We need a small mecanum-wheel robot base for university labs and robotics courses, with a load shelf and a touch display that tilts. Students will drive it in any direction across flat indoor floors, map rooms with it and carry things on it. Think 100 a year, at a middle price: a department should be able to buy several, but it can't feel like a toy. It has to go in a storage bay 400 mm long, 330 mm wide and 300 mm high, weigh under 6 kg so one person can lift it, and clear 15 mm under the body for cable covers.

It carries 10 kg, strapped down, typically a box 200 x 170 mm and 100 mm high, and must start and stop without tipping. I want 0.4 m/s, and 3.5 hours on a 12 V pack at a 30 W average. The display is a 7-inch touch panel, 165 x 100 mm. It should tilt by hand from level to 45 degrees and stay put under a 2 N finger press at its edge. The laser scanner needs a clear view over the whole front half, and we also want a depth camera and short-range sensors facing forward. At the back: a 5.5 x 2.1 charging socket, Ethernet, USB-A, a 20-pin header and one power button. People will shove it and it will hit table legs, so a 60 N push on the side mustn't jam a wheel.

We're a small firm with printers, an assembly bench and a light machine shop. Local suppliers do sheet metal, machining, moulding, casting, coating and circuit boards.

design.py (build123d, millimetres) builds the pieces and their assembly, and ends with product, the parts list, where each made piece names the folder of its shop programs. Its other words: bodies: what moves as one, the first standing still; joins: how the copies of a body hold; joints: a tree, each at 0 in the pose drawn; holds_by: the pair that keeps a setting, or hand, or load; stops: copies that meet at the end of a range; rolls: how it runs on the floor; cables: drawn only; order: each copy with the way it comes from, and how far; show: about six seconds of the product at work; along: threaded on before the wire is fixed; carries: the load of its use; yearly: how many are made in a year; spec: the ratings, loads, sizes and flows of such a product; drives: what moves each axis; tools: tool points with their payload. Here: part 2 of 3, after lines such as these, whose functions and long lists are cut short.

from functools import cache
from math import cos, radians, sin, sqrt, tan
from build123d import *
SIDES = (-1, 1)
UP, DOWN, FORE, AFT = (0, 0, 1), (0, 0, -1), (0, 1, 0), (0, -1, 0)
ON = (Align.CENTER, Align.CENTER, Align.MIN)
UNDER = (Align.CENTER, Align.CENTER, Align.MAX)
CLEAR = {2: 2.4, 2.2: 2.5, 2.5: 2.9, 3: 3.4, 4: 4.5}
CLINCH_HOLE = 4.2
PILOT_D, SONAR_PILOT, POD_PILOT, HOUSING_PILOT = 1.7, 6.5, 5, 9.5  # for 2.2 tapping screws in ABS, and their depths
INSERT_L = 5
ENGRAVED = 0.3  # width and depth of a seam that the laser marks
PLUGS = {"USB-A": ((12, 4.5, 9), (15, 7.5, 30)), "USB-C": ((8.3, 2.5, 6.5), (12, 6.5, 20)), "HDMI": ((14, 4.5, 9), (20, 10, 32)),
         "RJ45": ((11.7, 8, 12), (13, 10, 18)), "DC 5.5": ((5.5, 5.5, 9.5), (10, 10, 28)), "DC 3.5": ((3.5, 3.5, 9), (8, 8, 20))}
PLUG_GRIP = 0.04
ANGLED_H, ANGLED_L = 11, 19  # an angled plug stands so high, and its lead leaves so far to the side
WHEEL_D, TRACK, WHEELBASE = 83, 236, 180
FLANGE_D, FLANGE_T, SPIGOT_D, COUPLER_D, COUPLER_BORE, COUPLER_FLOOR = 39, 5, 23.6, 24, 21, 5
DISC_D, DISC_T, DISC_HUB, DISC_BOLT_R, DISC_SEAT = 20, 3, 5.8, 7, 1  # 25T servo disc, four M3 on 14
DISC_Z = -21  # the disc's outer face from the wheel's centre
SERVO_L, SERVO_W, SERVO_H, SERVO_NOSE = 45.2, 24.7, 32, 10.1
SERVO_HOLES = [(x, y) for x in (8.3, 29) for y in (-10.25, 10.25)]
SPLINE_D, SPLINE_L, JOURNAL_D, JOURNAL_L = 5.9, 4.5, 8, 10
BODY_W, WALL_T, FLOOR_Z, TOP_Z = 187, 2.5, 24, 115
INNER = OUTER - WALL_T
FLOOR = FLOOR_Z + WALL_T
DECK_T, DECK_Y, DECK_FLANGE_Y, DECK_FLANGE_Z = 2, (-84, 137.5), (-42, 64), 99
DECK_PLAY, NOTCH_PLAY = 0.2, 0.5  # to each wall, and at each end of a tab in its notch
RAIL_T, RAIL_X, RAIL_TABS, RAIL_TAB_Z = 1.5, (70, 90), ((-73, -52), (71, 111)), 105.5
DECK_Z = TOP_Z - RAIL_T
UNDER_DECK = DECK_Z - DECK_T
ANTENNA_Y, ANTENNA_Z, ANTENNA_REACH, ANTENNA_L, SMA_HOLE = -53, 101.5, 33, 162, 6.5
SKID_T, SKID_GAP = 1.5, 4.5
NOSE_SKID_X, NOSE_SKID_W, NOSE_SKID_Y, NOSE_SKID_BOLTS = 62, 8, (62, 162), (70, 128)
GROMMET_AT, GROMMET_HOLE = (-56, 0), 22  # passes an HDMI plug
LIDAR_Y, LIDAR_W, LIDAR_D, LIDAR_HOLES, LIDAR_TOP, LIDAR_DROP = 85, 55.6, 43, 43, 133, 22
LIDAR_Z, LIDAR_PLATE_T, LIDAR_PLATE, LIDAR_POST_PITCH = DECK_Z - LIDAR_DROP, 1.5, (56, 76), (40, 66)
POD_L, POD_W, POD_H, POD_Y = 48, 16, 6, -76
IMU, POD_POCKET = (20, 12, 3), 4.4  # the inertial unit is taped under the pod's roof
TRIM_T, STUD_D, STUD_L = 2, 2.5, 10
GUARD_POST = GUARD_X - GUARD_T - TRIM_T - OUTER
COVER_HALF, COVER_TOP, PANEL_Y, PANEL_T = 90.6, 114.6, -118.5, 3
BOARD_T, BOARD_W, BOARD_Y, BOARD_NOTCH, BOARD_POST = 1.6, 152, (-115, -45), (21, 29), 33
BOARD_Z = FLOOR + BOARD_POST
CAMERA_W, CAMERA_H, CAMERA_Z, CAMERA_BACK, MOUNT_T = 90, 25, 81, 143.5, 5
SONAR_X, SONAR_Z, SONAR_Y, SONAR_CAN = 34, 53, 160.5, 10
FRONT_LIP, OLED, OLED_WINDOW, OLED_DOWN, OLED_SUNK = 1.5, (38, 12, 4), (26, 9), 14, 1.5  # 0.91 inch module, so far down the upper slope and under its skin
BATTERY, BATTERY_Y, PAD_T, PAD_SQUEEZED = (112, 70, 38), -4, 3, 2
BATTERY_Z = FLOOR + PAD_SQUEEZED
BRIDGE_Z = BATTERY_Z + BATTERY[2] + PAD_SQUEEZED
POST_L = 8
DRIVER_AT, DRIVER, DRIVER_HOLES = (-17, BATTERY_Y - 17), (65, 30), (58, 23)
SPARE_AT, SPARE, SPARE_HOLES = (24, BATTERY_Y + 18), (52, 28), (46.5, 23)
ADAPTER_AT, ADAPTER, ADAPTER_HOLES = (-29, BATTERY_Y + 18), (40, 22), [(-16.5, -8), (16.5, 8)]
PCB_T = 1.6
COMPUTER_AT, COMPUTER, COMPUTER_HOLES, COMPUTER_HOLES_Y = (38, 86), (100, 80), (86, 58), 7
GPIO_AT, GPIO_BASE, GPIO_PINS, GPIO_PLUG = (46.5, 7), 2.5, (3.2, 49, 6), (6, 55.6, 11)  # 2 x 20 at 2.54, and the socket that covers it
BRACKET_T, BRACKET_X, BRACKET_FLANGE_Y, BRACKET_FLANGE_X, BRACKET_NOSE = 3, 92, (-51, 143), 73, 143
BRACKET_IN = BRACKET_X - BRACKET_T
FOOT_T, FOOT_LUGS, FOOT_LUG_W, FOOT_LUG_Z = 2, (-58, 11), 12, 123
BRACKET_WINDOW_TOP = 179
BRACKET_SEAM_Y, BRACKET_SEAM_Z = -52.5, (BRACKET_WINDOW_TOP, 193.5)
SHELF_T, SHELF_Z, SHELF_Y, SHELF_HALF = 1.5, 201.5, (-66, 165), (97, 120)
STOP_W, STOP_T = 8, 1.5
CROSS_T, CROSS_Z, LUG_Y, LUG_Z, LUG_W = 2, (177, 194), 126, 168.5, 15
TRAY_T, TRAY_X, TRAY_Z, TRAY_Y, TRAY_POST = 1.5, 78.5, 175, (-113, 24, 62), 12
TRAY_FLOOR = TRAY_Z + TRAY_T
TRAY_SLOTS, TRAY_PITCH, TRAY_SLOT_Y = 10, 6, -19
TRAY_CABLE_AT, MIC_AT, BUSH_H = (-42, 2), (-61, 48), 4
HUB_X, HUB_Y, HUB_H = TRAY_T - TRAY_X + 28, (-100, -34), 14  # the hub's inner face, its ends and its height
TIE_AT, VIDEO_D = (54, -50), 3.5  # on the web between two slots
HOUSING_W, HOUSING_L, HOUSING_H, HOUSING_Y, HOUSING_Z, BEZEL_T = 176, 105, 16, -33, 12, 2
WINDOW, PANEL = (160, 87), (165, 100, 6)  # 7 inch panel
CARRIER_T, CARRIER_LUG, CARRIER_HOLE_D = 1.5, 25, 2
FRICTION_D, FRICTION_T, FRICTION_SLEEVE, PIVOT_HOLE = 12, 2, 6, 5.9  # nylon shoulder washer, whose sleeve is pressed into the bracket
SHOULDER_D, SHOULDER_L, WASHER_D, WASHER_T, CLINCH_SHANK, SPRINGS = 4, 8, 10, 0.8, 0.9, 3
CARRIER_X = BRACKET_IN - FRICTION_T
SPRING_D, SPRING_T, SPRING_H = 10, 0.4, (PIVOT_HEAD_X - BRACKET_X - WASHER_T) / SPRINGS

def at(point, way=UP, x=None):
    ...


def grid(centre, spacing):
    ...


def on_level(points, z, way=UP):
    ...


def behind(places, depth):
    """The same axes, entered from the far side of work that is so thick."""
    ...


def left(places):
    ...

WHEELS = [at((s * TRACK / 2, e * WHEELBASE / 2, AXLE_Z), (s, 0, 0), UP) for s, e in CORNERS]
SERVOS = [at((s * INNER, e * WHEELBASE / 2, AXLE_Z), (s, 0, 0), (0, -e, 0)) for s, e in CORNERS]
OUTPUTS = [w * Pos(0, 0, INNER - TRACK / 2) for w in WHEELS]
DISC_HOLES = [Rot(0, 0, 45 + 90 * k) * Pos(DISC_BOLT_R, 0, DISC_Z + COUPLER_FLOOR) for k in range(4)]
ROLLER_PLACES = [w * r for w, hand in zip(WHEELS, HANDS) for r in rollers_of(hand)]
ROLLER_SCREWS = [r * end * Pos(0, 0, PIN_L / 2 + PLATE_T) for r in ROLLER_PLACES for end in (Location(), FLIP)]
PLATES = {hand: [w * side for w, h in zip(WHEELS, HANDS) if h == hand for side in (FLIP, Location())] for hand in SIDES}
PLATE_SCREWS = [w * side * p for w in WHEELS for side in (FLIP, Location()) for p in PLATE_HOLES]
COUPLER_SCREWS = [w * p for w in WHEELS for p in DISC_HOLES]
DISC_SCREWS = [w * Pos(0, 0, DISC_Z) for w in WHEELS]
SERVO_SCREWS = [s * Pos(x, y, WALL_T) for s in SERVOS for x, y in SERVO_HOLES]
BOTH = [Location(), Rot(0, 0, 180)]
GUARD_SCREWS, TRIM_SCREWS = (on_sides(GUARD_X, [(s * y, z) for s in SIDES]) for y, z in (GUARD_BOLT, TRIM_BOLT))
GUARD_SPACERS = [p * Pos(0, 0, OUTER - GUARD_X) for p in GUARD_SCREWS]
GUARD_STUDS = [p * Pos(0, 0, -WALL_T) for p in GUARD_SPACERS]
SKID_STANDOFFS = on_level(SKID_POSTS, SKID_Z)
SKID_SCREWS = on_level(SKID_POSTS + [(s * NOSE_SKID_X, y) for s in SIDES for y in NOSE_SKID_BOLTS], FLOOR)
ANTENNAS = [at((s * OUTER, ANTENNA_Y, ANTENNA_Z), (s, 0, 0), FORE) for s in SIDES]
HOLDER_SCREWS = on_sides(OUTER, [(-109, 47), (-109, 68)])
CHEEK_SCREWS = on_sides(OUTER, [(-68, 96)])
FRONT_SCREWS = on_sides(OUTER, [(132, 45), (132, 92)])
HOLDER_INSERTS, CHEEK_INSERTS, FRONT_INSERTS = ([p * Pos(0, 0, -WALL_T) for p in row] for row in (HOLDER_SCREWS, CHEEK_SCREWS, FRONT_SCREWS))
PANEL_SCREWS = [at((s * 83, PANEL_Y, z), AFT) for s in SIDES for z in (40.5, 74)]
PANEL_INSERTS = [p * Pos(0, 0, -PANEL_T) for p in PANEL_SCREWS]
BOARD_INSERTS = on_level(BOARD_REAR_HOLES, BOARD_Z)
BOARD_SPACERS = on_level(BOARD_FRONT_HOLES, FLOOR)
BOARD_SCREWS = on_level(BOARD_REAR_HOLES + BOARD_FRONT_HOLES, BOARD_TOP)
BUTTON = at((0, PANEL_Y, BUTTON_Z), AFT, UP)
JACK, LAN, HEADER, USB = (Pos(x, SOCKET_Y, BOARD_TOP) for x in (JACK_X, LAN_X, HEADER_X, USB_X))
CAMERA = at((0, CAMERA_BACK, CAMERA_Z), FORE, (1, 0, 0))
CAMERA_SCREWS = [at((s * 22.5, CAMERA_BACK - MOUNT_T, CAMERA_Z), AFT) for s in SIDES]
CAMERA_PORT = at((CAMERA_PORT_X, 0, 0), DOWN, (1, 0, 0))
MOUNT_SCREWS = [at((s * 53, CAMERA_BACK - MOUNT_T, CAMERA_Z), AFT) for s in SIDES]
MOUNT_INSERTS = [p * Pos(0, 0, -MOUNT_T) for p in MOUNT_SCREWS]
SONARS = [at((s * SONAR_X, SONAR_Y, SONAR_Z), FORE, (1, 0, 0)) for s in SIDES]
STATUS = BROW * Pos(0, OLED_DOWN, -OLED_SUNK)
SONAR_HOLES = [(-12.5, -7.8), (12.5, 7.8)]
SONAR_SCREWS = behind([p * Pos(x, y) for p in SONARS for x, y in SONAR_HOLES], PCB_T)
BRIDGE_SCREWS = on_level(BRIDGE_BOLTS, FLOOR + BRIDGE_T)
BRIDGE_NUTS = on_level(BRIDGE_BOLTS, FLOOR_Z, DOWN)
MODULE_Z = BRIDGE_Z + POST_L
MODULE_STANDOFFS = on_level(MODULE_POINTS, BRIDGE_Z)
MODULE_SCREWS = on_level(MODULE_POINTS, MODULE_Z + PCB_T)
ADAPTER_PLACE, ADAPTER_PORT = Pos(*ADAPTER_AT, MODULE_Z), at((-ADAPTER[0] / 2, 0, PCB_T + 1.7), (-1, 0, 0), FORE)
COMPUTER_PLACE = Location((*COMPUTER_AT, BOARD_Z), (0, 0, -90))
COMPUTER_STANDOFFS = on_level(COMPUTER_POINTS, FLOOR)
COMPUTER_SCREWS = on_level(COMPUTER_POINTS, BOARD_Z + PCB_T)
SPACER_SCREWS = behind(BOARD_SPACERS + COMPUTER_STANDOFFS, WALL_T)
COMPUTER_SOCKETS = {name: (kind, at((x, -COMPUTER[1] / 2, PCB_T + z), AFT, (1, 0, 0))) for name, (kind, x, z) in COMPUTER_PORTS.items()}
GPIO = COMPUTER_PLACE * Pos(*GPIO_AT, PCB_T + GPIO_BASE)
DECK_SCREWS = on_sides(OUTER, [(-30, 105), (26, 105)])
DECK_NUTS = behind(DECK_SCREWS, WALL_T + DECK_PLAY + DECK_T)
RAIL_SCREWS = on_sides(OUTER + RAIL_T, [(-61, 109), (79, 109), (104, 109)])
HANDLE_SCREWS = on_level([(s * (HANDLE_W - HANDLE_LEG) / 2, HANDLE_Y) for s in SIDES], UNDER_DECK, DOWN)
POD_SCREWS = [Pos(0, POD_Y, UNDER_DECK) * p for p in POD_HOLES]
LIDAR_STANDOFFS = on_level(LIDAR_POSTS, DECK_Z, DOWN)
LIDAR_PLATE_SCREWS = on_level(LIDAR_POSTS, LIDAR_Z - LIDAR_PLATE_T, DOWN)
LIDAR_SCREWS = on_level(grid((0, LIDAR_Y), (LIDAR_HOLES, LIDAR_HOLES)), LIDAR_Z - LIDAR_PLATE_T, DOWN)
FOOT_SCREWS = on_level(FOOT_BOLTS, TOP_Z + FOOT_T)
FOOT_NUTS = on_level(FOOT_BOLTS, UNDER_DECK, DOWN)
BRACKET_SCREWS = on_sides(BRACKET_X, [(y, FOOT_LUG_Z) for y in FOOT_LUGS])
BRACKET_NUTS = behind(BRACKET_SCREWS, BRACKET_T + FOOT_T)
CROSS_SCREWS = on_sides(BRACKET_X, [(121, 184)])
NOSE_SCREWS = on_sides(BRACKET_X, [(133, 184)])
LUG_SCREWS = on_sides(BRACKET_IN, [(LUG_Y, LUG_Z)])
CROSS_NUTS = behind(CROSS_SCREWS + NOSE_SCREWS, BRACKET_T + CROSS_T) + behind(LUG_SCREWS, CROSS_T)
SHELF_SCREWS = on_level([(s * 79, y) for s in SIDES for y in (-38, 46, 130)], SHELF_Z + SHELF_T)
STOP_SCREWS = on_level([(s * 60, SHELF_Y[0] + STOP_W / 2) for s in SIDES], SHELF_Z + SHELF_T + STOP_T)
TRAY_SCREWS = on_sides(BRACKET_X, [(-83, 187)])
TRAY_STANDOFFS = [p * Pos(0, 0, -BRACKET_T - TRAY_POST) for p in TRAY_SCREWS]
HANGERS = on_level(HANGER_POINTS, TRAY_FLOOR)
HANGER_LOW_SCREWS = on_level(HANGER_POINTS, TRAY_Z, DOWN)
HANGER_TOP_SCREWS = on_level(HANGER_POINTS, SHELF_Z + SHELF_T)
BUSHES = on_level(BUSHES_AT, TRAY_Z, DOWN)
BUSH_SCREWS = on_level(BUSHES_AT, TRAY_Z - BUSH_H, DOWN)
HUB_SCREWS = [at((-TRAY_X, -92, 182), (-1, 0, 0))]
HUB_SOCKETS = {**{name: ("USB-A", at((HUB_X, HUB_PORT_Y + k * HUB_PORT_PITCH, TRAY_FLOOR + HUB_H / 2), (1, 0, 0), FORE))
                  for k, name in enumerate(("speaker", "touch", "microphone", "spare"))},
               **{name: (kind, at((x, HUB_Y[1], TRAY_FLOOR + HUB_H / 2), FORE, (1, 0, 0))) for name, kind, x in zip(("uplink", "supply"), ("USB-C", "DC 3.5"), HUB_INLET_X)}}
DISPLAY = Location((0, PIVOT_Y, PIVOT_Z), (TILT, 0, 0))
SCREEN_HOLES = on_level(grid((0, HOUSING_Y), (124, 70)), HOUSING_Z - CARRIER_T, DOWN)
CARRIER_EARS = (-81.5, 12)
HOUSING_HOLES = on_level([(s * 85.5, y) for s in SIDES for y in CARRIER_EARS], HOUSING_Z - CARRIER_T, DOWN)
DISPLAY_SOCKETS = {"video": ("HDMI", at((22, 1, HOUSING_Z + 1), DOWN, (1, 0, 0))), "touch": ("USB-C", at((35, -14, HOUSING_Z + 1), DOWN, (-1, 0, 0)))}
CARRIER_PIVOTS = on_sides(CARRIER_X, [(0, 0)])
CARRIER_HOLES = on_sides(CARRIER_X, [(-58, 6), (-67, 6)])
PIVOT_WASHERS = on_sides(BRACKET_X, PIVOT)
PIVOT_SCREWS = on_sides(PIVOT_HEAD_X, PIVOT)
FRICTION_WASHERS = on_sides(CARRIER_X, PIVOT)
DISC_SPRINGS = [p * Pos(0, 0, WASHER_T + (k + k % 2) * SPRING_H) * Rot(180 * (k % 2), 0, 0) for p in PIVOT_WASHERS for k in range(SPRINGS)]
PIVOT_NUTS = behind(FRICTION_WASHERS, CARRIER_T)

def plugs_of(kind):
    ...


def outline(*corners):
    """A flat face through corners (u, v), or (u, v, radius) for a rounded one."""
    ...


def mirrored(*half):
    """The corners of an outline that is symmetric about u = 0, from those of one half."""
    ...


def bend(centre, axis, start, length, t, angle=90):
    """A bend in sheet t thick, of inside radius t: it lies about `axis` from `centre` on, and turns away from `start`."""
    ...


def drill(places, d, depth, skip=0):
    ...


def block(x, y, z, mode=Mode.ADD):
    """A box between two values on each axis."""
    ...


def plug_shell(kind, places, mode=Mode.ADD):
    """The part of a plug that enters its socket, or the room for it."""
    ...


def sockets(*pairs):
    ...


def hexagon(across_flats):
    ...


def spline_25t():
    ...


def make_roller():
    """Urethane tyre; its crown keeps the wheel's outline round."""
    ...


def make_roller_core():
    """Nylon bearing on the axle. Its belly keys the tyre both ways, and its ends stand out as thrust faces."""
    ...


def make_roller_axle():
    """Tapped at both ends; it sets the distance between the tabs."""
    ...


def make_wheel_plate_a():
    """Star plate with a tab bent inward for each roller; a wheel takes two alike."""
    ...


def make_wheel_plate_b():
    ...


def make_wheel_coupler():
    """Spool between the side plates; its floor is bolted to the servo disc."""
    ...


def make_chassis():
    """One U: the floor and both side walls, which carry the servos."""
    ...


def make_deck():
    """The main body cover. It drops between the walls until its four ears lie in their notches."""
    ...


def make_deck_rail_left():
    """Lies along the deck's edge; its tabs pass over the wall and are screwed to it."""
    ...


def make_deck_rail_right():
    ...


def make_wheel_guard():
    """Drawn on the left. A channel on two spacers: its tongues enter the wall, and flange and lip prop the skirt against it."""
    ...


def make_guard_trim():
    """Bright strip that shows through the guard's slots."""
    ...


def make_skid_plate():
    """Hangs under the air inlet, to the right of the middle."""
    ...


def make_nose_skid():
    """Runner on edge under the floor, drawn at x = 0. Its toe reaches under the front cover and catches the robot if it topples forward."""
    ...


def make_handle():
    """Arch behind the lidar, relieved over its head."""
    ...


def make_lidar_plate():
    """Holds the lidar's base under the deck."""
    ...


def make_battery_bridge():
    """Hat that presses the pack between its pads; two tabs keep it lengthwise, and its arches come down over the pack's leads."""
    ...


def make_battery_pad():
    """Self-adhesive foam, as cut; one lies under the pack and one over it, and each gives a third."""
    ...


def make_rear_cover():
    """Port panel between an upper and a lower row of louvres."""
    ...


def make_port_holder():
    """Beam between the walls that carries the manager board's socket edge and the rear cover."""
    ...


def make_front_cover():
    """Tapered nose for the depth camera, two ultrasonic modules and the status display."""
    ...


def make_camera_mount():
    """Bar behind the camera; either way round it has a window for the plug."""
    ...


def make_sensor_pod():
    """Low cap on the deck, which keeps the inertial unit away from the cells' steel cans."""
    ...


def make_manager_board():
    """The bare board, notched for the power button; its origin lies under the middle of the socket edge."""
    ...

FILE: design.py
# ======================================================================================================
# Upper structure
# ======================================================================================================
@cache
def make_bracket_foot_left():
    t, root, low = FOOT_T, BRACKET_IN - 2 * FOOT_T, TOP_Z + 2 * FOOT_T
    (a, b), (c, d) = lugs = [(y - FOOT_LUG_W / 2, y + FOOT_LUG_W / 2) for y in FOOT_LUGS]
    with BuildPart() as foot:
        with BuildSketch(Plane.XY.offset(TOP_Z)):
            add(outline((-RAIL_X[0], a, 3), (-root, a), (-root, b), (-root + 1, b), (-root + 1, c), (-root, c), (-root, d), (-RAIL_X[0], d, 3)))
        extrude(amount=t)
        with BuildSketch(Plane.YZ.offset(-BRACKET_IN)):
            for y0, y1 in lugs:
                add(outline((y0, low), (y1, low), (y1, FOOT_LUG_Z + 5.5, 5), (y0, FOOT_LUG_Z + 5.5, 5)))
        extrude(amount=t)
        for y0, y1 in lugs:
            add(bend((-root, y0, low), FORE, DOWN, y1 - y0, t))
        drill(left(FOOT_SCREWS), CLEAR[3], t)
        drill(left(BRACKET_NUTS), CLINCH_HOLE, t)
    return foot.part


def make_bracket_foot_right():
    with BuildPart() as foot:
        add(make_bracket_foot_left().mirror(Plane.YZ))
    return foot.part


@cache
def make_bracket_left():
    """Y-shaped side plate: its flange carries the shelf, its head the display's pivot."""
    t, (y0, y1) = BRACKET_T, BRACKET_FLANGE_Y
    root, high, notch, slot = BRACKET_X - 2 * t, SHELF_Z - 2 * t, SHELF_Y[0] - NOTCH_PLAY, SHELF_Z + SHELF_T + STOP_T + NOTCH_PLAY
    with BuildPart() as bracket:
        with BuildSketch(Plane.YZ.offset(-BRACKET_X)):
            add(outline((17, TOP_Z, 2), (17, 128, 2), (10, 132, 2), (17, 148, 1.5), (56, 156.5, 1.5), (58, 161.5, 1.5), (114, 173.5, 3), (BRACKET_NOSE, 175.5, 2),
                        (y1, high), (y0, high), (y0, high - 2), (y0 - 3, high - 2), (y0 - 3, SHELF_Z), (notch, SHELF_Z), (notch, slot), (-57, slot),
                        (-56.5, 207, 1), (-69.5, 219, 2), (-86.5, 219, 2), (-99, 209.5, 2), (-99, 158.5, 2), (-71.5, 127.5, 2), (-71.5, 121, 2), (-65, TOP_Z, 2)))
            add(outline((-9, 140, 2), (-52, 140, 2), (-77, 167.5, 2), (-77, 184, 2), (-72, 188.5, 2), (-68, 188.5, 2), (-60, BRACKET_WINDOW_TOP, 2), (44, BRACKET_WINDOW_TOP, 1), (44, 175.5, 1), (3.5, 167, 2)), mode=Mode.SUBTRACT)
            with Locations((85.5, 190)):
                RectangleRounded(46, 4, 1.5, mode=Mode.SUBTRACT)
            with Locations((-72, 203.5), (-58.5, 196.5)):
                Circle(1.5, mode=Mode.SUBTRACT)
        extrude(amount=t)
        with BuildSketch(Plane.XY.offset(SHELF_Z - t)):
            add(outline((-root, y0), (-BRACKET_FLANGE_X, y0, 3), (-BRACKET_FLANGE_X, y1, 3), (-root, y1)))
        extrude(amount=t)
        add(bend((-root, y0, high), FORE, (-1, 0, 0), y1 - y0, t))
        drill(left(BRACKET_SCREWS + CROSS_SCREWS + NOSE_SCREWS + TRAY_SCREWS), CLEAR[3], t)
        drill(left(PIVOT_WASHERS), PIVOT_HOLE, t)
        drill(left(SHELF_SCREWS), 3, t, SHELF_T)
        block((-BRACKET_X, ENGRAVED - BRACKET_X), (BRACKET_SEAM_Y - ENGRAVED / 2, BRACKET_SEAM_Y + ENGRAVED / 2), BRACKET_SEAM_Z, Mode.SUBTRACT)
    return bracket.part


def make_bracket_right():
    with BuildPart() as bracket:
        add(make_bracket_left().mirror(Plane.YZ))
    return bracket.part


def make_cross_rail():
    """Ties the brackets' noses together; its two lugs take accessories."""
    t, (low, high) = CROSS_T, CROSS_Z
    root, back, lug = BRACKET_IN - 2 * t, BRACKET_NOSE - 2 * t, LUG_W / 2
    with BuildPart() as rail:
        with BuildSketch(Plane.YZ.offset(BRACKET_IN - t)):
            add(outline((back, low), (back, high), (114, high, 3), (114, low, 2), (LUG_Y - lug, low), (LUG_Y - lug, LUG_Z - 5.5, 5), (LUG_Y + lug, LUG_Z - 5.5, 5), (LUG_Y + lug, low)))
        extrude(amount=t)
        add(bend((root, back, low), UP, (1, 0, 0), high - low, t))
        mirror(about=Plane.YZ)
        block((-root, root), (BRACKET_NOSE - t, BRACKET_NOSE), CROSS_Z)
        drill(CROSS_NUTS, CLINCH_HOLE, t)
    return rail.part


def make_shelf():
    """Slotted load plate, wider at the front; its rear edge is tucked into the brackets' notches."""
    (rear, front), (narrow, wide) = SHELF_Y, SHELF_HALF
    with BuildPart() as shelf:
        with BuildSketch(Plane.XY.offset(SHELF_Z)):
            add(outline(*mirrored((narrow + 3, rear, 3), (narrow, -42, 20), (wide, front, 4))))
            with Locations(*[(s * x, y) for s in SIDES for x, y in ((97, 35), (101, 88), (105, 135))]):
                SlotOverall(38, 5, rotation=90, mode=Mode.SUBTRACT)
            with Locations((0, -22), (0, 54), (0, 118)), GridLocations(20, 0, 7, 1):  # for straps
                SlotOverall(50, 8, rotation=90, mode=Mode.SUBTRACT)
        extrude(amount=SHELF_T)
        drill(SHELF_SCREWS + HANGER_TOP_SCREWS, CLEAR[3], SHELF_T)
        drill(STOP_SCREWS, 2.5, SHELF_T, STOP_T)
    return shelf.part


def make_shelf_stop():
    """Strip along the shelf's rear edge, whose ends stand out through the brackets' notches."""
    with BuildPart() as stop:
        with BuildSketch(Plane.XY.offset(SHELF_Z + SHELF_T)), Locations((0, SHELF_Y[0] + STOP_W / 2)):
            RectangleRounded(2 * SHELF_HALF[0] + 4, STOP_W, 1.5)
        extrude(amount=STOP_T)
        drill(STOP_SCREWS, CLEAR[2.5], STOP_T)
    return stop.part


def make_tray():
    """Slotted channel under the shelf for hub and speaker; the tongue on its left holds the microphone."""
    t, (rear, front, tongue) = TRAY_T, TRAY_Y
    root, low = TRAY_X - 2 * t, TRAY_Z + 2 * t
    with BuildPart() as tray:
        for s, end in zip(SIDES, (tongue, front)):
            with BuildSketch(Plane.YZ.offset(s * TRAY_X)):
                add(outline((rear, low), (rear, 185, 2), (-98, 185), (-90, 193, 2), (end - 8, 193, 2), (end, 185, 2), (end, low)))
            extrude(amount=-s * t)
            add(bend((s * root, rear, low), FORE, (s, 0, 0), end - rear, t, s * 90))
        with BuildSketch(Plane.XY.offset(TRAY_Z)):
            add(outline((-root, rear), (root, rear), (root, front), (-44, front, 4), (-48, tongue, 5), (-root, tongue)))
            with Locations(TRAY_CABLE_AT):
                Circle(GROMMET_HOLE / 2, mode=Mode.SUBTRACT)
            with Locations(MIC_AT):
                Circle(5, mode=Mode.SUBTRACT)
            with Locations((19, -32)), GridLocations(14, 0, 7, 1):
                SlotOverall(72, 8, rotation=90, mode=Mode.SUBTRACT)
        extrude(amount=t)
        with Locations(*[(s * (TRAY_X - 3), TRAY_SLOT_Y, TRAY_Z) for s in SIDES]), GridLocations(0, TRAY_PITCH, 1, TRAY_SLOTS):
            Box(6, 2.5, 12, align=ON, mode=Mode.SUBTRACT)
        drill(behind(TRAY_STANDOFFS, 0), CLINCH_HOLE, t)
        drill(HANGER_LOW_SCREWS + BUSHES + HUB_SCREWS, CLEAR[3], t)
    return tray.part


def make_display_carrier():
    """Back of the display; its flanges turn on the friction washers, and its edges stop on the tray and on the shelf's strip."""
    t, (low_ear, top_ear) = CARRIER_T, CARRIER_EARS
    root, back, edge = CARRIER_X - 2 * t, HOUSING_Z - 2 * t, HOUSING_W / 2
    (a, b), (c, d) = runs = [(low_ear + 5.5, top_ear - 5.5), (top_ear + 5.5, CARRIER_LUG)]
    with BuildPart() as carrier:
        with BuildSketch(Plane.YZ.offset(CARRIER_X - t)):
            add(outline((a, back), (a + 7, 0, 2), (-14, 0, 3), (-7, -7, 4), (b, -7, 5), (b, back)))
            add(outline((c, back), (c, STOP_T, 2), (d, STOP_T, 3), (d, back)))
            with Locations(((c + d) / 2, 5.2)):
                Circle(1.5, mode=Mode.SUBTRACT)
        extrude(amount=t)
        for y0, y1 in runs:
            add(bend((root, y0, back), FORE, UP, y1 - y0, t))
        mirror(about=Plane.YZ)
        with BuildSketch(Plane.XY.offset(HOUSING_Z - t)):
            add(outline(*mirrored((edge, HOUSING_Y - HOUSING_L / 2, 2), (edge, a - 2), (root - 1.5, a - 2), (root - 1.5, a), (root, a), (root, b), (root - 1.5, b), (root - 1.5, b + 2),
                                  (edge, b + 2), (edge, c - 2), (root - 1.5, c - 2), (root - 1.5, c), (root, c), (root, d), (72, d), (66, HOUSING_Y + HOUSING_L / 2))))
            with Locations((28, -7)):  # for the plugs
                RectangleRounded(44, 32, 5, mode=Mode.SUBTRACT)
            with Locations((-25, HOUSING_Y)), GridLocations(10, 0, 5, 1):  # vents
                SlotOverall(56, 5, rotation=90, mode=Mode.SUBTRACT)
        extrude(amount=t)
        drill(CARRIER_PIVOTS, CLINCH_HOLE, t)
        drill(CARRIER_HOLES, CARRIER_HOLE_D, t)
        drill(SCREEN_HOLES, CLEAR[2.5], t)
        drill(HOUSING_HOLES, CLEAR[2.2], t)
    return carrier.part


def make_display_housing():
    with BuildPart() as housing:
        with BuildSketch(Plane.XY.offset(HOUSING_Z)), Locations((0, HOUSING_Y)):
            RectangleRounded(HOUSING_W, HOUSING_L, 2)
        extrude(amount=HOUSING_H)
        chamfer(housing.edges().group_by(Axis.Z)[-1], 0.5)
        with Locations((0, HOUSING_Y, HOUSING_Z)):
            Box(PANEL[0] + 1, PANEL[1] + 1, HOUSING_H - BEZEL_T, align=ON, mode=Mode.SUBTRACT)
            Box(*WINDOW, HOUSING_H, align=ON, mode=Mode.SUBTRACT)
        drill(HOUSING_HOLES, PILOT_D, HOUSING_PILOT, CARRIER_T)
    return housing.part


# ======================================================================================================
# Bought units
# ======================================================================================================
def make_servo_case():
    """z = 0 is the face that lies on the wall; motor, gears, bearings, encoder and driver are inside."""
    with BuildPart() as case:
        with BuildSketch(), Locations((SERVO_L / 2 - SERVO_NOSE, 0)):
            RectangleRounded(SERVO_L, SERVO_W, 2)
        extrude(amount=-SERVO_H)
        with Locations((0, 0, -SERVO_H)):
            Cylinder(3, 3, align=UNDER)
        block((14, 32), (-8, 8), (-SERVO_H - 3, -SERVO_H))  # the two bus sockets
        drill([Location()], JOURNAL_D + 0.05, JOURNAL_L)
        drill([Pos(x, y) for x, y in SERVO_HOLES], 2, 6)
    return case.part


def make_servo_output():
    with BuildPart() as output:
        Cylinder(JOURNAL_D / 2, JOURNAL_L, align=UNDER)
        extrude(spline_25t(), amount=SPLINE_L)
        drill([Pos(0, 0, SPLINE_L)], 3, 7)
    return output.part


def make_servo_disc():
    """Drawn about the wheel's centre."""
    spline_end = INNER - TRACK / 2 + SPLINE_L
    with BuildPart() as disc:
        with Locations((0, 0, DISC_Z)):
            Cylinder(DISC_D / 2, DISC_T, align=UNDER)
            Cylinder(4.5, DISC_HUB, align=UNDER)
        with BuildSketch(Plane.XY.offset(spline_end)):
            add(spline_25t())
        extrude(amount=-SPLINE_L, mode=Mode.SUBTRACT)
        drill([Pos(0, 0, DISC_Z)], 3.2, DISC_T)
        drill(DISC_HOLES, 3, DISC_T, COUPLER_FLOOR)
    return disc.part


def make_battery():
    with BuildPart() as pack:
        Box(*BATTERY, align=ON)
        fillet(pack.edges().filter_by(Axis.Y), 6)
    return pack.part


def make_module(size, holes, parts):
    """A bought circuit board on z = 0, with its tall parts as (x range, y range, height)."""
    with BuildPart() as module:
        with BuildSketch():
            RectangleRounded(*size, 2)
            with Locations(*holes):
                Circle(1.35, mode=Mode.SUBTRACT)
        extrude(amount=PCB_T)
        for x, y, high in parts:
            block(x, y, (PCB_T, PCB_T + high))
    return module.part


def make_servo_driver():
    return make_module(DRIVER, grid((0, 0), DRIVER_HOLES), [((-9, 9), (-10, 15), 3), ((-24, -15), (-15, -1), 11), ((-32, -26), (-5, 5), 6), ((26, 32), (-5, 5), 6), ((13, 22), (8, 15), 3.2)])


def make_inertial_unit():
    with BuildPart() as imu:
        Box(*IMU[:2], PCB_T, align=UNDER)
        Box(12, 6, IMU[2], align=UNDER)
    return imu.part


def make_spare_controller():
    return make_module(SPARE, grid((0, 0), SPARE_HOLES), [((-8, 17), (-8, 8), 3), ((-26, -19), (-4.5, 4.5), 3.2), ((-19, 19), (11, 13.5), 8.5), ((-19, 19), (-13.5, -11), 8.5)])


def make_lidar_adapter():
    """USB to serial board that comes with the lidar: USB-C at one end, the lidar's five-pin socket near the other."""
    with BuildPart() as adapter:
        add(make_module(ADAPTER, ADAPTER_HOLES, [((-ADAPTER[0] / 2, -12.5), (-4.5, 4.5), 3.4), ((-5, 0), (-2.5, 2.5), 1), ((6, 12), (-7.5, 7.5), 7)]))
        sockets(("USB-C", ADAPTER_PORT))
    return adapter.part


def make_computer():
    """Jetson Nano kit: carrier, module, heat sink and fan."""
    shells = [((-47, -38), 11), ((-34, -16), 17), ((-11, 4), 16), ((7, 22), 16), ((25, 41), 13.5)]
    with BuildPart() as computer:
        add(make_module(COMPUTER, grid((0, COMPUTER_HOLES_Y), COMPUTER_HOLES), [*((x, (-40, -26), high) for x, high in shells), ((-35, 35), (-8, 37), 8)]))
        sockets(*COMPUTER_SOCKETS.values())
        with Locations((*GPIO_AT, PCB_T)):
            Box(5, 50.8, GPIO_BASE, align=ON)
            Box(*GPIO_PINS[:2], GPIO_BASE + GPIO_PINS[2], align=ON)
        with Locations((0, 16, PCB_T + 8)):
            Box(59, 40, 4, align=ON)
            with GridLocations(5.2, 0, 12, 1):
                Box(1.6, 40, 16, align=ON)
        with BuildSketch(Plane.XY.offset(PCB_T + 24)), Locations((0, 16)):
            RectangleRounded(40, 40, 4)
            Circle(18.5, mode=Mode.SUBTRACT)
            Circle(9)
            with PolarLocations(13, 7):
                Rectangle(12, 3, rotation=20)
        extrude(amount=10)
    return computer.part


def make_lidar_base():
    """RPLIDAR C1 footprint: four M2.5 on a 43 square."""
    with BuildPart() as base:
        with BuildSketch():
            RectangleRounded(LIDAR_W, LIDAR_W, 6)
        extrude(amount=LIDAR_DROP - DECK_T - 1)
        Cylinder(LIDAR_D / 2, LIDAR_DROP + 1.5, align=ON)
        drill([Pos(0, 0, LIDAR_DROP + 1.5)], 12.05, 12)
        drill(on_level(grid((0, 0), (LIDAR_HOLES, LIDAR_HOLES)), 0, DOWN), 2.5, 5)
    return base.part


def make_lidar_head():
    with BuildPart() as head:
        with Locations((0, 0, LIDAR_TOP - LIDAR_Z)):
            Cylinder(LIDAR_D / 2, LIDAR_TOP - DECK_Z - 2, align=UNDER)
            fillet(head.edges().sort_by(Axis.Z)[-1], 2.5)
            Cylinder(6, LIDAR_TOP - DECK_Z + 10.5, align=UNDER)
        drill([at((s * 6, LIDAR_D / 2, 32.5), FORE) for s in SIDES], 8, 4)  # lenses
    return head.part


def make_depth_camera():
    with BuildPart() as camera:
        with BuildSketch():
            SlotOverall(CAMERA_W, CAMERA_H)
        extrude(amount=25)
        drill([Pos(x, 0, 25) for x in (-32, -17, 3, 18)], 8, 0.8)
        drill(on_level([(-22.5, 0), (22.5, 0)], 0, DOWN), 3, 4.5)
        sockets(("USB-C", CAMERA_PORT))
    return camera.part


def make_ultrasonic_module():
    with BuildPart() as module:
        Box(30, 20, PCB_T, align=UNDER)
        with GridLocations(15, 0, 2, 1):
            Cylinder(SONAR_CAN / 2, 8.4, align=ON)
        block((-5, 5), (-9, -5), (-PCB_T - 5, -PCB_T))
        drill([Pos(x, y) for x, y in SONAR_HOLES], CLEAR[2.2], PCB_T)
    return module.part


def make_status_display():
    with BuildPart() as oled:
        Box(*OLED, align=UNDER)
    return oled.part


def make_touch_display():
    glass = HOUSING_Z + HOUSING_H - BEZEL_T - 0.5
    with BuildPart() as display:
        with Locations((0, HOUSING_Y, glass)):
            Box(*PANEL, align=UNDER)
        with Locations(*[p * Location((0, 0, -CARRIER_T), (180, 0, 0)) for p in SCREEN_HOLES]):
            Cylinder(3, glass - HOUSING_Z - 1, align=ON)
        with Locations(*[p for _, p in DISPLAY_SOCKETS.values()]):
            Box(16, 7, glass - HOUSING_Z - 2, align=UNDER)
        sockets(*DISPLAY_SOCKETS.values())
        drill(SCREEN_HOLES, 2.5, 6, CARRIER_T)
    return display.part


def make_antenna():
    """Hinged dipole, folded forward; z = 0 is the wall's outer face."""
    r = 6.5
    with BuildPart() as antenna:
        with BuildSketch(Plane.XY.offset(5)):
            add(outline(*[((r - 0.35 * (k % 2)) * cos(radians(7.5 * k)), (r - 0.35 * (k % 2)) * sin(radians(7.5 * k))) for k in range(48)]))
        extrude(amount=11)
        with Locations((0, 0, 16)):
            Cylinder(r, 10, align=ON)
            Box(7, 6, ANTENNA_REACH - 16, align=ON)
        with BuildSketch(Plane.XY.offset(ANTENNA_REACH)):
            add(outline((-5, 0), (-5, 4), (-2.5, 6.2), (27, 6.2), (27.5, 5.9), (28, 6.2), (89, 6.2), (110, 4.2), (128, 4), (128.5, 3.7), (152, 3.6), (152.5, 3.4), (ANTENNA_L, 3.4, 2.5), (ANTENNA_L, 0)))
        revolve(axis=Axis((0, 0, ANTENNA_REACH), (1, 0, 0)))
        with Locations((0, 0, 10.5), (0, 0, 25)):  # seams round the collar
            Torus(r, 0.45, mode=Mode.SUBTRACT)
        with Locations((0, 0, ANTENNA_REACH)):  # the knuckle's pin
            Cylinder(1.8, 2 * r, rotation=(90, 0, 0))
        drill([at((0, 0, 5), DOWN)], 6.35, 6.5)
    return antenna.part


def make_antenna_jack():
    """RP-SMA bulkhead jack, 1/4-36."""
    with BuildPart() as jack:
        with BuildSketch(Plane.XY.offset(-WALL_T)):
            add(hexagon(8))
        extrude(amount=-2)
        with Locations((0, 0, -WALL_T)):
            Cylinder(6.35 / 2, 13, align=ON)
            Cylinder(1.5, 8, align=UNDER)
    return jack.part


def make_antenna_nut():
    with BuildPart() as nut:
        extrude(hexagon(8), amount=3.5)
        with Locations((0, 0, 3.5)):
            Cylinder(6, 1.5, align=ON)
        Hole(6.35 / 2)
    return nut.part


def make_button_body():
    with BuildPart() as body:
        Cylinder(9.5, 3, align=ON)
        chamfer(body.edges().sort_by(Axis.Z)[-1], 0.6)
        Cylinder(8, 12, align=UNDER)
        Cylinder(7, 22, align=UNDER)
        block((-4, 4), (-4, 4), (-26, -22))
        drill([Pos(0, 0, 3)], 14.5, 5)
    return body.part


def make_button_cap():
    with BuildPart() as cap:
        with Locations((0, 0, -2)):
            Cylinder(7.2, 7, align=ON)
        fillet(cap.edges().sort_by(Axis.Z)[-1], 1.2)
    return cap.part


def make_button_nut():
    with BuildPart() as nut:
        extrude(hexagon(19), amount=3)
        Hole(8)
    return nut.part


def make_charge_jack():
    """5.5 x 2.1 jack. Like the other sockets it stands on z = 0, with its mouth at y = 0."""
    with BuildPart() as jack:
        block((-4.5, 4.5), (0, 3.5), (0, 11))
        block((-4.5, 4.5), (3.5, 14.5), (0, 10))
        drill([at((0, 0, 6.5), AFT)], 6.3, 10)
        drill([at((0, 0, 6.5), AFT)], 7.3, 3)
        with Locations(at((0, 1.5, 6.5), AFT)):
            Cylinder(1, 9, align=UNDER)
    return jack.part


def make_ethernet_jack():
    """RJ45, 8P8C."""
    with BuildPart() as jack:
        block((-7.65, 7.65), (0, 17.7), (0, 13.5))
        block((-5.9, 5.9), (0, 14), (4.2, 11.5), Mode.SUBTRACT)
        block((-3.1, 3.1), (0, 14), (1.2, 4.2), Mode.SUBTRACT)
    return jack.part


def make_header_shroud():
    """2 x 10 box header, 2.54 pitch."""
    with BuildPart() as shroud:
        block((-16.5, 16.5), (0, 9), (0, 8.9))
        block((-15.4, 15.4), (0, 7), (1.2, 7.7), Mode.SUBTRACT)
    return shroud.part


def make_header_pins():
    with BuildPart() as pins:
        block((-12, 12), (6.6, 7), (2.7, 6.2))
        with Locations(at((0, 0.6, 4.45), AFT, (1, 0, 0))), GridLocations(2.54, 2.54, 10, 2):
            Box(0.64, 0.64, 6, align=UNDER)
    return pins.part


def make_usb_socket():
    """USB type A."""
    with BuildPart() as socket:
        block((-7.2, 7.2), (0, 14), (0, 7.2))
        block((-6.3, 6.3), (0, 9), (1.2, 6.4), Mode.SUBTRACT)
        block((-5.5, 5.5), (0.5, 9), (4, 5.8))
    return socket.part

def make_usb_hub():
    """Lies in the tray's left rear corner; its four ports face the middle of the tray, its inlets forward."""
    wall, top = TRAY_T - TRAY_X, TRAY_FLOOR + HUB_H
    with BuildPart() as hub:
        block((wall, HUB_X), HUB_Y, (TRAY_FLOOR, top))
        chamfer(hub.edges().filter_by(Axis.Y).group_by(Axis.Z)[0], 1.5)
        sockets(*HUB_SOCKETS.values())
        for y in (-99, -95):  # the case's spring catches
            block((wall, wall + 0.8), (y, y + 3), (top - 4.5, top - 0.8), Mode.SUBTRACT)
        drill(HUB_SCREWS, 3, 6, TRAY_T)
        drill(BUSHES[:1], 3, 8, TRAY_T)
    return hub.part


def make_speaker():
    with BuildPart() as speaker:
        block((-6, 74), (-108, -78), (TRAY_FLOOR, TRAY_FLOOR + 11))
        fillet(speaker.edges().filter_by(Axis.Z), 3)
        drill([Pos(x, -91, TRAY_FLOOR + 11) for x in (19, 49)], 22, 1.5)
        drill(BUSHES[1:], 3, 8, TRAY_T)
    return speaker.part


def make_plug(kind, angled=False):
    """z = 0 is the socket's mouth; an angled plug's lead leaves toward +x."""
    wide, high, long = PLUGS[kind][1]
    with BuildPart() as plug:
        if angled:
            block((-wide / 2, ANGLED_L), (-high / 2, high / 2), (0, ANGLED_H))
        elif wide == high:
            Cylinder(wide / 2, long, align=ON)
        else:
            Box(wide, high, long, align=ON)
        chamfer(plug.edges().group_by(Axis.Z)[-1], 1.2)
        plug_shell(kind, [Location()])
    return plug.part


def make_ribbon_plug():
    """It covers all forty pins; the ribbon is crimped into ways 1 to 20."""
    with BuildPart() as plug:
        Box(*GPIO_PLUG, align=ON)
        Box(GPIO_PINS[0] - PLUG_GRIP, *GPIO_PINS[1:], align=ON, mode=Mode.SUBTRACT)
    return plug.part


def make_cable_tie():
    """Round a 6 mm web of the tray and the video lead on it."""
    with BuildPart() as tie:
        with BuildSketch(Plane.XZ), Locations((0, (TRAY_T + VIDEO_D) / 2)):
            RectangleRounded(8, TRAY_T + VIDEO_D + 2, 1)
            Rectangle(6, TRAY_T + VIDEO_D, mode=Mode.SUBTRACT)
        extrude(amount=1.25, both=True)
    return tie.part


def make_grommet(hole, bore, sheet):
    """Rubber ring in a sheet that lies on z = 0."""
    with BuildPart() as grommet:
        with BuildSketch(Plane.XZ):
            r = hole / 2
            add(outline((bore / 2, -1.2), (r + 1.5, -1.2), (r + 1.5, 0), (r, 0), (r, sheet), (r + 1.5, sheet), (r + 1.5, sheet + 1.2), (bore / 2, sheet + 1.2)))
        revolve(axis=Axis.Z)
    return grommet.part


# ======================================================================================================
# Standard parts
# ======================================================================================================
def make_screw(kind, d, length):
    """The origin lies in the middle of the face that bears on the work."""
    head, high, key = {("button", 2.5): (4.7, 1.4, 1.5), ("button", 3): (5.7, 1.65, 2), ("cap", 3): (5.5, 3, 2.5), ("cap", 4): (7, 4, 3),
                       ("sunk", 3): (6.72, 0, 2), ("pan", 2): (4, 1.6, 1.3), ("pan", 2.2): (4.2, 1.8, 1.3)}[kind, d]
    r, rim = d / 2, head / 2
    top = {"cap": [(rim, 0), (rim, high, 0.1 * d)], "sunk": [(rim, 0)]}.get(kind, [(rim, 0), (rim, 0.45 * high, 0.4), (0.6 * rim, high, 0.6)])
    with BuildPart() as screw:
        with BuildSketch(Plane.XZ):
            add(outline((0, -length), (r, -length), (r, r - rim if kind == "sunk" else 0), *top, (0, high)))
        revolve(axis=Axis.Z)
        with BuildSketch(Plane.XY.offset(high)):
            add(hexagon(key))
        extrude(amount=-0.55 * key, mode=Mode.SUBTRACT)
    return screw.part


def make_ring(outside, bore, length, align=ON):
    """Washers, standoffs, inserts and bushes."""
    with BuildPart() as ring:
        Cylinder(outside / 2, length, align=align)
        Hole(bore / 2)
    return ring.part


def make_shoulder_screw():
    """ISO 7379 form; the origin lies under the head."""
    with BuildPart() as screw:
        with BuildSketch(Plane.XZ):
            add(outline((0, -SHOULDER_L - 5), (1.5, -SHOULDER_L - 5), (1.5, -SHOULDER_L), (SHOULDER_D / 2, -SHOULDER_L), (SHOULDER_D / 2, 0), (3.5, 0), (3.5, 3, 0.8), (0, 3)))
        revolve(axis=Axis.Z)
        with BuildSketch(Plane.XY.offset(3)):
            add(hexagon(2))
        extrude(amount=-2, mode=Mode.SUBTRACT)
    return screw.part


def make_friction_washer():
    with BuildPart() as washer:
        Cylinder(FRICTION_D / 2, FRICTION_T, align=ON)
        Cylinder(FRICTION_SLEEVE / 2, FRICTION_T + BRACKET_T - 0.5, align=ON)
        Hole(SHOULDER_D / 2 + 0.1)
    return washer.part


def make_disc_spring():
    """As fitted; its rim bears on z = 0."""
    with BuildPart() as spring:
        with BuildSketch(Plane.XZ):
            add(outline((SPRING_D / 2, 0), (SPRING_D / 2, SPRING_T), (2.1, SPRING_H), (2.1, SPRING_H - SPRING_T)))
        revolve(axis=Axis.Z)
    return spring.part


def make_stud():
    with BuildPart() as stud:
        Cylinder(STUD_D / 2, STUD_L, align=ON)
    return stud.part


def make_hex_spacer(across_flats, d, length):
    with BuildPart() as spacer:
        extrude(hexagon(across_flats), amount=length)
        Hole(d / 2)
    return spacer.part


def make_clinch_nut():
    with BuildPart() as nut:
        Cylinder(6.3 / 2, 1.5, align=ON)
        Cylinder(CLINCH_HOLE / 2, CLINCH_SHANK, align=UNDER)
        Hole(1.5)
    return nut.part


if __name__ == "__main__":
    roller, core, axle, coupler = make_roller(), make_roller_core(), make_roller_axle(), make_wheel_coupler()
    plate_a, plate_b, guard, trim = make_wheel_plate_a(), make_wheel_plate_b(), make_wheel_guard(), make_guard_trim()
    case, output, disc, sonar, pad = make_servo_case(), make_servo_output(), make_servo_disc(), make_ultrasonic_module(), make_battery_pad()
    antenna, jack, jack_nut, clinch, stud = make_antenna(), make_antenna_jack(), make_antenna_nut(), make_clinch_nut(), make_stud()
    m3x5, m3x6, m3x8, m3x10, m3x12 = (make_screw("button", 3, n) for n in (5, 6, 8, 10, 12))
    m25x4, m25x5, m25x6, m25x8, m25x10 = (make_screw("button", 2.5, n) for n in (4, 5, 6, 8, 10))
    cap3x5, cap3x8, cap4x8 = (make_screw("cap", *size) for size in ((3, 5), (3, 8), (4, 8)))
    sunk3x8, pan2x8, tap6, tap9 = make_screw("sunk", 3, 8), make_screw("pan", 2, 8), make_screw("pan", 2.2, 6.5), make_screw("pan", 2.2, 9.5)
    insert3, insert25 = make_ring(4, 3, INSERT_L, UNDER), make_ring(3.5, 2.5, INSERT_L, UNDER)
    post, skid_post, nose_skid = make_ring(CLINCH_HOLE, 2.5, POST_L), make_ring(CLINCH_HOLE, 3, SKID_GAP + SKID_T), make_nose_skid()
    lidar_post, tray_post = make_ring(CLINCH_HOLE, 3, LIDAR_DROP), make_ring(CLINCH_HOLE, 3, TRAY_POST)
    board_spacer, hanger = make_hex_spacer(5, 2.5, BOARD_POST), make_hex_spacer(5.5, 3, SHELF_Z - TRAY_FLOOR)
    washer, friction, spring, bush = make_ring(WASHER_D, 4.3, WASHER_T), make_friction_washer(), make_disc_spring(), make_ring(11, 3.2, BUSH_H)
    guard_spacer, shoulder_screw, plug = make_hex_spacer(4, 2.5, GUARD_POST), make_shoulder_screw(), {kind: make_plug(kind) for kind in PLUGS}

    assembly = Compound(children=[
        Location() * make_chassis(),  # Chassis-1
        Location() * make_skid_plate(),  # Skid plate-1
        *[p * skid_post for p in SKID_STANDOFFS],  # Skid standoff
        *[p * m3x6 for p in SKID_SCREWS],  # Skid screw
        *[Pos(s * NOSE_SKID_X, 0, 0) * nose_skid for s in SIDES],  # Nose skid
        *[p * case for p in SERVOS],  # Servo case
        *[p * output for p in OUTPUTS],  # Servo output
        *[p * pan2x8 for p in SERVO_SCREWS],  # Servo screw
        *[p * disc for p in WHEELS],  # Servo disc
        *[p * m3x8 for p in DISC_SCREWS],  # Disc screw
        *[p * coupler for p in WHEELS],  # Wheel coupler
        *[p * cap3x8 for p in COUPLER_SCREWS],  # Coupler screw
        *[p * plate_a for p in PLATES[1]],  # Wheel plate A
        *[p * plate_b for p in PLATES[-1]],  # Wheel plate B
        *[p * sunk3x8 for p in PLATE_SCREWS],  # Plate screw
        *[p * roller for p in ROLLER_PLACES],  # Roller
        *[p * core for p in ROLLER_PLACES],  # Roller core
        *[p * axle for p in ROLLER_PLACES],  # Roller axle
        *[p * m25x8 for p in ROLLER_SCREWS],  # Roller screw
        *[p * guard for p in BOTH],  # Wheel guard
        *[p * trim for p in BOTH],  # Guard trim
        *[p * m25x4 for p in TRIM_SCREWS],  # Trim screw
        *[p * stud for p in GUARD_STUDS],  # Guard stud
        *[p * guard_spacer for p in GUARD_SPACERS],  # Guard spacer
        *[p * m25x10 for p in GUARD_SCREWS],  # Guard screw
        Location() * make_port_holder(),  # Port holder-1
        *[p * insert3 for p in HOLDER_INSERTS],  # Holder insert
        *[p * insert25 for p in PANEL_INSERTS + BOARD_INSERTS],  # Panel insert
        *[p * m3x8 for p in HOLDER_SCREWS],  # Holder screw
        Pos(0, BOARD_Y[0], BOARD_Z) * make_manager_board(),  # Manager board-1
        *[p * board_spacer for p in BOARD_SPACERS],  # Board spacer
        *[p * m25x8 for p in SPACER_SCREWS],  # Spacer screw
        *[p * m25x6 for p in BOARD_SCREWS],  # Board screw
        JACK * make_charge_jack(),  # Charge jack-1
        JACK * at((0, 0, 6.5), FORE) * make_ring(7.3, 6.3, 3),  # Charge jack sleeve-1
        LAN * make_ethernet_jack(),  # Ethernet jack-1
        HEADER * make_header_shroud(),  # Header shroud-1
        HEADER * make_header_pins(),  # Header pins-1
        USB * make_usb_socket(),  # USB socket-1
        Location() * make_rear_cover(),  # Rear cover-1
        *[p * insert3 for p in CHEEK_INSERTS],  # Cheek insert
        *[p * m3x8 for p in CHEEK_SCREWS],  # Cheek screw
        *[p * m25x8 for p in PANEL_SCREWS],  # Panel screw
        BUTTON * make_button_body(),  # Power button-1
        BUTTON * make_button_cap(),  # Power button cap-1
        behind([BUTTON], PANEL_T)[0] * make_button_nut(),  # Button nut-1
        Location() * make_front_cover(),  # Front cover-1
        *[p * insert3 for p in FRONT_INSERTS + MOUNT_INSERTS],  # Front insert
        *[p * m3x8 for p in FRONT_SCREWS],  # Front screw
        STATUS * make_status_display(),  # Status display-1
        CAMERA * make_depth_camera(),  # Depth camera-1
        Location() * make_camera_mount(),  # Camera mount-1
        *[p * m3x8 for p in CAMERA_SCREWS],  # Camera screw
        *[p * m3x10 for p in MOUNT_SCREWS],  # Mount screw
        *[p * sonar for p in SONARS],  # Ultrasonic sensor
        *[p * tap6 for p in SONAR_SCREWS],  # Sensor screw
        *[Pos(0, BATTERY_Y, z) * pad for z in (FLOOR, BRIDGE_Z - PAD_T)],  # Battery pad
        Pos(0, BATTERY_Y, BATTERY_Z) * make_battery(),  # Battery-1
        Location() * make_battery_bridge(),  # Battery bridge-1
        *[p * clinch for p in BRIDGE_NUTS],  # Bridge nut
        *[p * m3x6 for p in BRIDGE_SCREWS],  # Bridge screw
        *[p * post for p in MODULE_STANDOFFS],  # Module standoff
        Pos(*DRIVER_AT, MODULE_Z) * make_servo_driver(),  # Servo driver board-1
        Pos(*SPARE_AT, MODULE_Z) * make_spare_controller(),  # Spare controller-1
        ADAPTER_PLACE * make_lidar_adapter(),  # Lidar adapter-1
        *[p * m25x6 for p in MODULE_SCREWS],  # Module screw
        *[p * board_spacer for p in COMPUTER_STANDOFFS],  # Computer standoff
        COMPUTER_PLACE * make_computer(),  # Computer-1
        *[p * m25x6 for p in COMPUTER_SCREWS],  # Computer screw
        *[p * jack for p in ANTENNAS],  # Antenna jack
        *[p * jack_nut for p in ANTENNAS],  # Antenna nut
        *[p * antenna for p in ANTENNAS],  # Antenna
        Location() * make_deck(),  # Deck-1
        *[p * clinch for p in DECK_NUTS + FOOT_NUTS],  # Deck nut
        *[p * m3x6 for p in DECK_SCREWS],  # Deck screw
        Pos(*GROMMET_AT, UNDER_DECK) * make_grommet(GROMMET_HOLE, 10.5, DECK_T),  # Deck grommet-1
        Location() * make_handle(),  # Handle-1
        *[p * cap4x8 for p in HANDLE_SCREWS],  # Handle screw
        Pos(0, POD_Y, DECK_Z + POD_POCKET) * make_inertial_unit(),  # Inertial unit-1
        Pos(0, POD_Y, DECK_Z) * make_sensor_pod(),  # Sensor pod-1
        *[p * tap6 for p in POD_SCREWS],  # Pod screw
        *[p * lidar_post for p in LIDAR_STANDOFFS],  # Lidar standoff
        Location() * make_lidar_plate(),  # Lidar plate-1
        *[p * m3x6 for p in LIDAR_PLATE_SCREWS],  # Lidar plate screw
        Pos(0, LIDAR_Y, LIDAR_Z) * make_lidar_base(),  # Lidar base-1
        Pos(0, LIDAR_Y, LIDAR_Z) * make_lidar_head(),  # Lidar head-1
        *[p * m25x5 for p in LIDAR_SCREWS],  # Lidar screw
        Location() * make_deck_rail_left(),  # Deck rail left-1
        Location() * make_deck_rail_right(),  # Deck rail right-1
        *[p * m25x4 for p in RAIL_SCREWS],  # Rail screw
        Location() * make_bracket_foot_left(),  # Bracket foot left-1
        Location() * make_bracket_foot_right(),  # Bracket foot right-1
        *[p * m3x8 for p in FOOT_SCREWS],  # Foot screw
        *[p * clinch for p in BRACKET_NUTS],  # Foot nut
        Location() * make_bracket_left(),  # Bracket left-1
        Location() * make_bracket_right(),  # Bracket right-1
        *[p * cap3x8 for p in BRACKET_SCREWS],  # Bracket screw
        Location() * make_cross_rail(),  # Cross rail-1
        *[p * clinch for p in CROSS_NUTS],  # Cross rail nut
        *[p * cap3x8 for p in CROSS_SCREWS],  # Cross rail screw
        *[p * m3x8 for p in NOSE_SCREWS],  # Nose screw
        *[p * cap3x5 for p in LUG_SCREWS],  # Lug screw
        Location() * make_tray(),  # Tray-1
        *[p * tray_post for p in TRAY_STANDOFFS],  # Tray standoff
        *[p * m3x8 for p in TRAY_SCREWS],  # Tray screw
        *[p * hanger for p in HANGERS],  # Tray hanger
        *[p * m3x6 for p in HANGER_LOW_SCREWS],  # Hanger screw
        Location() * make_usb_hub(),  # USB hub-1
        *[p * m3x6 for p in HUB_SCREWS],  # Hub screw
        Location() * make_speaker(),  # Speaker-1
        *[p * bush for p in BUSHES],  # Nylon bush
        *[p * m3x12 for p in BUSH_SCREWS],  # Bush screw
        Pos(*MIC_AT, TRAY_Z) * make_grommet(10, 2, TRAY_T),  # Microphone-1
        Pos(*TRAY_CABLE_AT, TRAY_Z) * make_grommet(GROMMET_HOLE, 10.5, TRAY_T),  # Tray grommet-1
        Pos(*TIE_AT, TRAY_Z) * make_cable_tie(),  # Cable tie-1
        Location() * make_shelf(),  # Shelf-1
        *[p * m3x5 for p in SHELF_SCREWS + HANGER_TOP_SCREWS],  # Shelf screw
        Location() * make_shelf_stop(),  # Shelf stop-1
        *[p * m25x4 for p in STOP_SCREWS],  # Stop screw
        DISPLAY * make_display_carrier(),  # Display carrier-1
        DISPLAY * make_touch_display(),  # Touch display-1
        DISPLAY * make_display_housing(),  # Display housing-1
        *[DISPLAY * p * m25x6 for p in SCREEN_HOLES],  # Display screw
        *[DISPLAY * p * tap9 for p in HOUSING_HOLES],  # Housing screw
        *[p * shoulder_screw for p in PIVOT_SCREWS],  # Pivot screw
        *[p * washer for p in PIVOT_WASHERS],  # Pivot washer
        *[p * friction for p in FRICTION_WASHERS],  # Friction washer
        *[p * spring for p in DISC_SPRINGS],  # Disc spring
        *[p * clinch for p in PIVOT_NUTS],  # Pivot nut
        *[p * plug["USB-A"] for p in plugs_of("USB-A")],  # USB-A plug
        *[p * plug["USB-C"] for p in plugs_of("USB-C")],  # USB-C plug
        *[p * plug["HDMI"] for p in plugs_of("HDMI")],  # HDMI plug
        *[p * plug["RJ45"] for p in plugs_of("RJ45")],  # RJ45 plug
        *[p * plug["DC 5.5"] for p in plugs_of("DC 5.5")],  # DC 5.5 plug
        *[p * plug["DC 3.5"] for p in plugs_of("DC 3.5")],  # DC 3.5 plug
        GPIO * make_ribbon_plug(),  # Ribbon plug-1
        DISPLAY * DISPLAY_SOCKETS["video"][1] * make_plug("HDMI", angled=True),  # Video plug-1
        DISPLAY * DISPLAY_SOCKETS["touch"][1] * make_plug("USB-C", angled=True),  # Touch plug-1
    ])


# ======================================================================================================
# The product
# ======================================================================================================
SHEET, PLATE, STEEL = "aluminium 6061-T4", "aluminium 6061-T6", "structural steel S355"  # what is bent is in the softer temper
BRIGHT, BLACK, PRINTED = "aluminium", "#1d1d1f paint", "#1d1d1f plastic"
MADE = {
    **dict.fromkeys(["Chassis", "Deck", "Battery bridge", "Tray", "Display carrier"], (SHEET, BRIGHT)),
    **dict.fromkeys(["Skid plate", "Nose skid", "Guard trim", "Lidar plate", "Shelf", "Shelf stop", "Handle"], (PLATE, BRIGHT)),
    **dict.fromkeys(["Wheel guard", "Deck rail left", "Deck rail right", "Bracket left", "Bracket right", "Cross rail", "Wheel plate A", "Wheel plate B"], (SHEET, BLACK)),
    **dict.fromkeys(["Bracket foot left", "Bracket foot right"], (STEEL, BLACK)),
    **dict.fromkeys(["Rear cover", "Front cover", "Port holder", "Camera mount", "Sensor pod", "Display housing"], ("ABS", PRINTED)),
    "Wheel coupler": (PLATE, "black anodised aluminium"), "Roller": ("TPU", "black rubber"), "Roller core": ("PA6", "light grey plastic"), "Roller axle": ("brass C360", "brass"),
    "Battery pad": ("foam", "black foam"), "Manager board": ("FR4", "green plastic"),
}
# Screws in the wheels and in tapped sheet are set with medium thread lock, the latter at half the usual torque; none goes near the ABS pieces, which it crazes.
STANDARD = {
    "ISO7380 M3x5": ["Shelf screw"],
    "ISO7380 M3x6": ["Skid screw", "Bridge screw", "Deck screw", "Lidar plate screw", "Hanger screw", "Hub screw"],
    "ISO7380 M3x8": ["Disc screw", "Holder screw", "Cheek screw", "Front screw", "Camera screw", "Foot screw", "Nose screw", "Tray screw"],
    "ISO7380 M3x10": ["Mount screw"], "ISO7380 M3x12": ["Bush screw"],
    "ISO7380 M2.5x4": ["Rail screw", "Trim screw", "Stop screw"], "ISO7380 M2.5x5": ["Lidar screw"],
    "ISO7380 M2.5x6": ["Board screw", "Module screw", "Computer screw", "Display screw"],
    "ISO7380 M2.5x8": ["Roller screw", "Spacer screw", "Panel screw"], "ISO7380 M2.5x10": ["Guard screw"],
    "ISO4762 M3x5": ["Lug screw"], "ISO4762 M3x8": ["Coupler screw", "Bracket screw", "Cross rail screw"],
    "ISO4762 M4x8": ["Handle screw"], "ISO10642 M3x8": ["Plate screw"], "ISO7045 M2x8": ["Servo screw"],
    "TAPPING 2.2x6.5": ["Sensor screw", "Pod screw"], "TAPPING 2.2x9.5": ["Housing screw"],
    "CLINCH M3": ["Bridge nut", "Deck nut", "Foot nut", "Cross rail nut", "Pivot nut"], "STUD M2.5x10": ["Guard stud"],
    "STANDOFF M3x6": ["Skid standoff"], "STANDOFF M3x12": ["Tray standoff"], "STANDOFF M3x22": ["Lidar standoff"], "STANDOFF M2.5x8": ["Module standoff"],
    "INSERT M3x5": ["Holder insert", "Cheek insert", "Front insert"], "INSERT M2.5x5": ["Panel insert"],
}


def screw_finish(name, size):
    return {"finish": "blackened steel"} if name in ("Foot screw", "Rail screw", "Housing screw") else {"finish": "stainless steel"} if size.startswith("ISO") else {}


def tapped(places, d, depth, skip=0, pitch=None, male=False):
    pitch = pitch or {2: 0.4, 2.5: 0.45, 3: 0.5}[d]
    return [{"male": male, "d": d, "pitch": pitch, "from": (p * Pos(0, 0, -skip)).position, "to": (p * Pos(0, 0, -skip - depth)).position} for p in places]


def unit(name, finish, grams, material="ABS", threads=()):
    return {"bought": name, "finish": finish, "material": material, "grams": grams, **({"threads": threads} if threads else {})}


SERVO = "ST3215-HS serial bus servo 12 V, 1.96 N m stall, 106 rpm, metal gears, 12-bit magnetic encoder"
LIDAR = "RPLIDAR C1 lidar scanner 5 V 1.2 W, brushless motor with encoder"
SWITCH = "latching push button switch 16 mm, 24 V 3 A"
BOX_HEADER = "box header 2 x 10, 2.54 pitch, right angle"
DC_JACK = "DC jack 5.5 x 2.1 for boards, 24 V 5 A"
SMA_PITCH = 25.4 / 36
UNITS = {
    "Servo case": unit(SERVO, PRINTED, 64, "PA6-GF30", tapped([Pos(x, y) for x, y in SERVO_HOLES], 2, 6)),
    "Servo output": unit(SERVO, "steel", 4, "steel C45", tapped([Pos(0, 0, SPLINE_L)], 3, 7)),
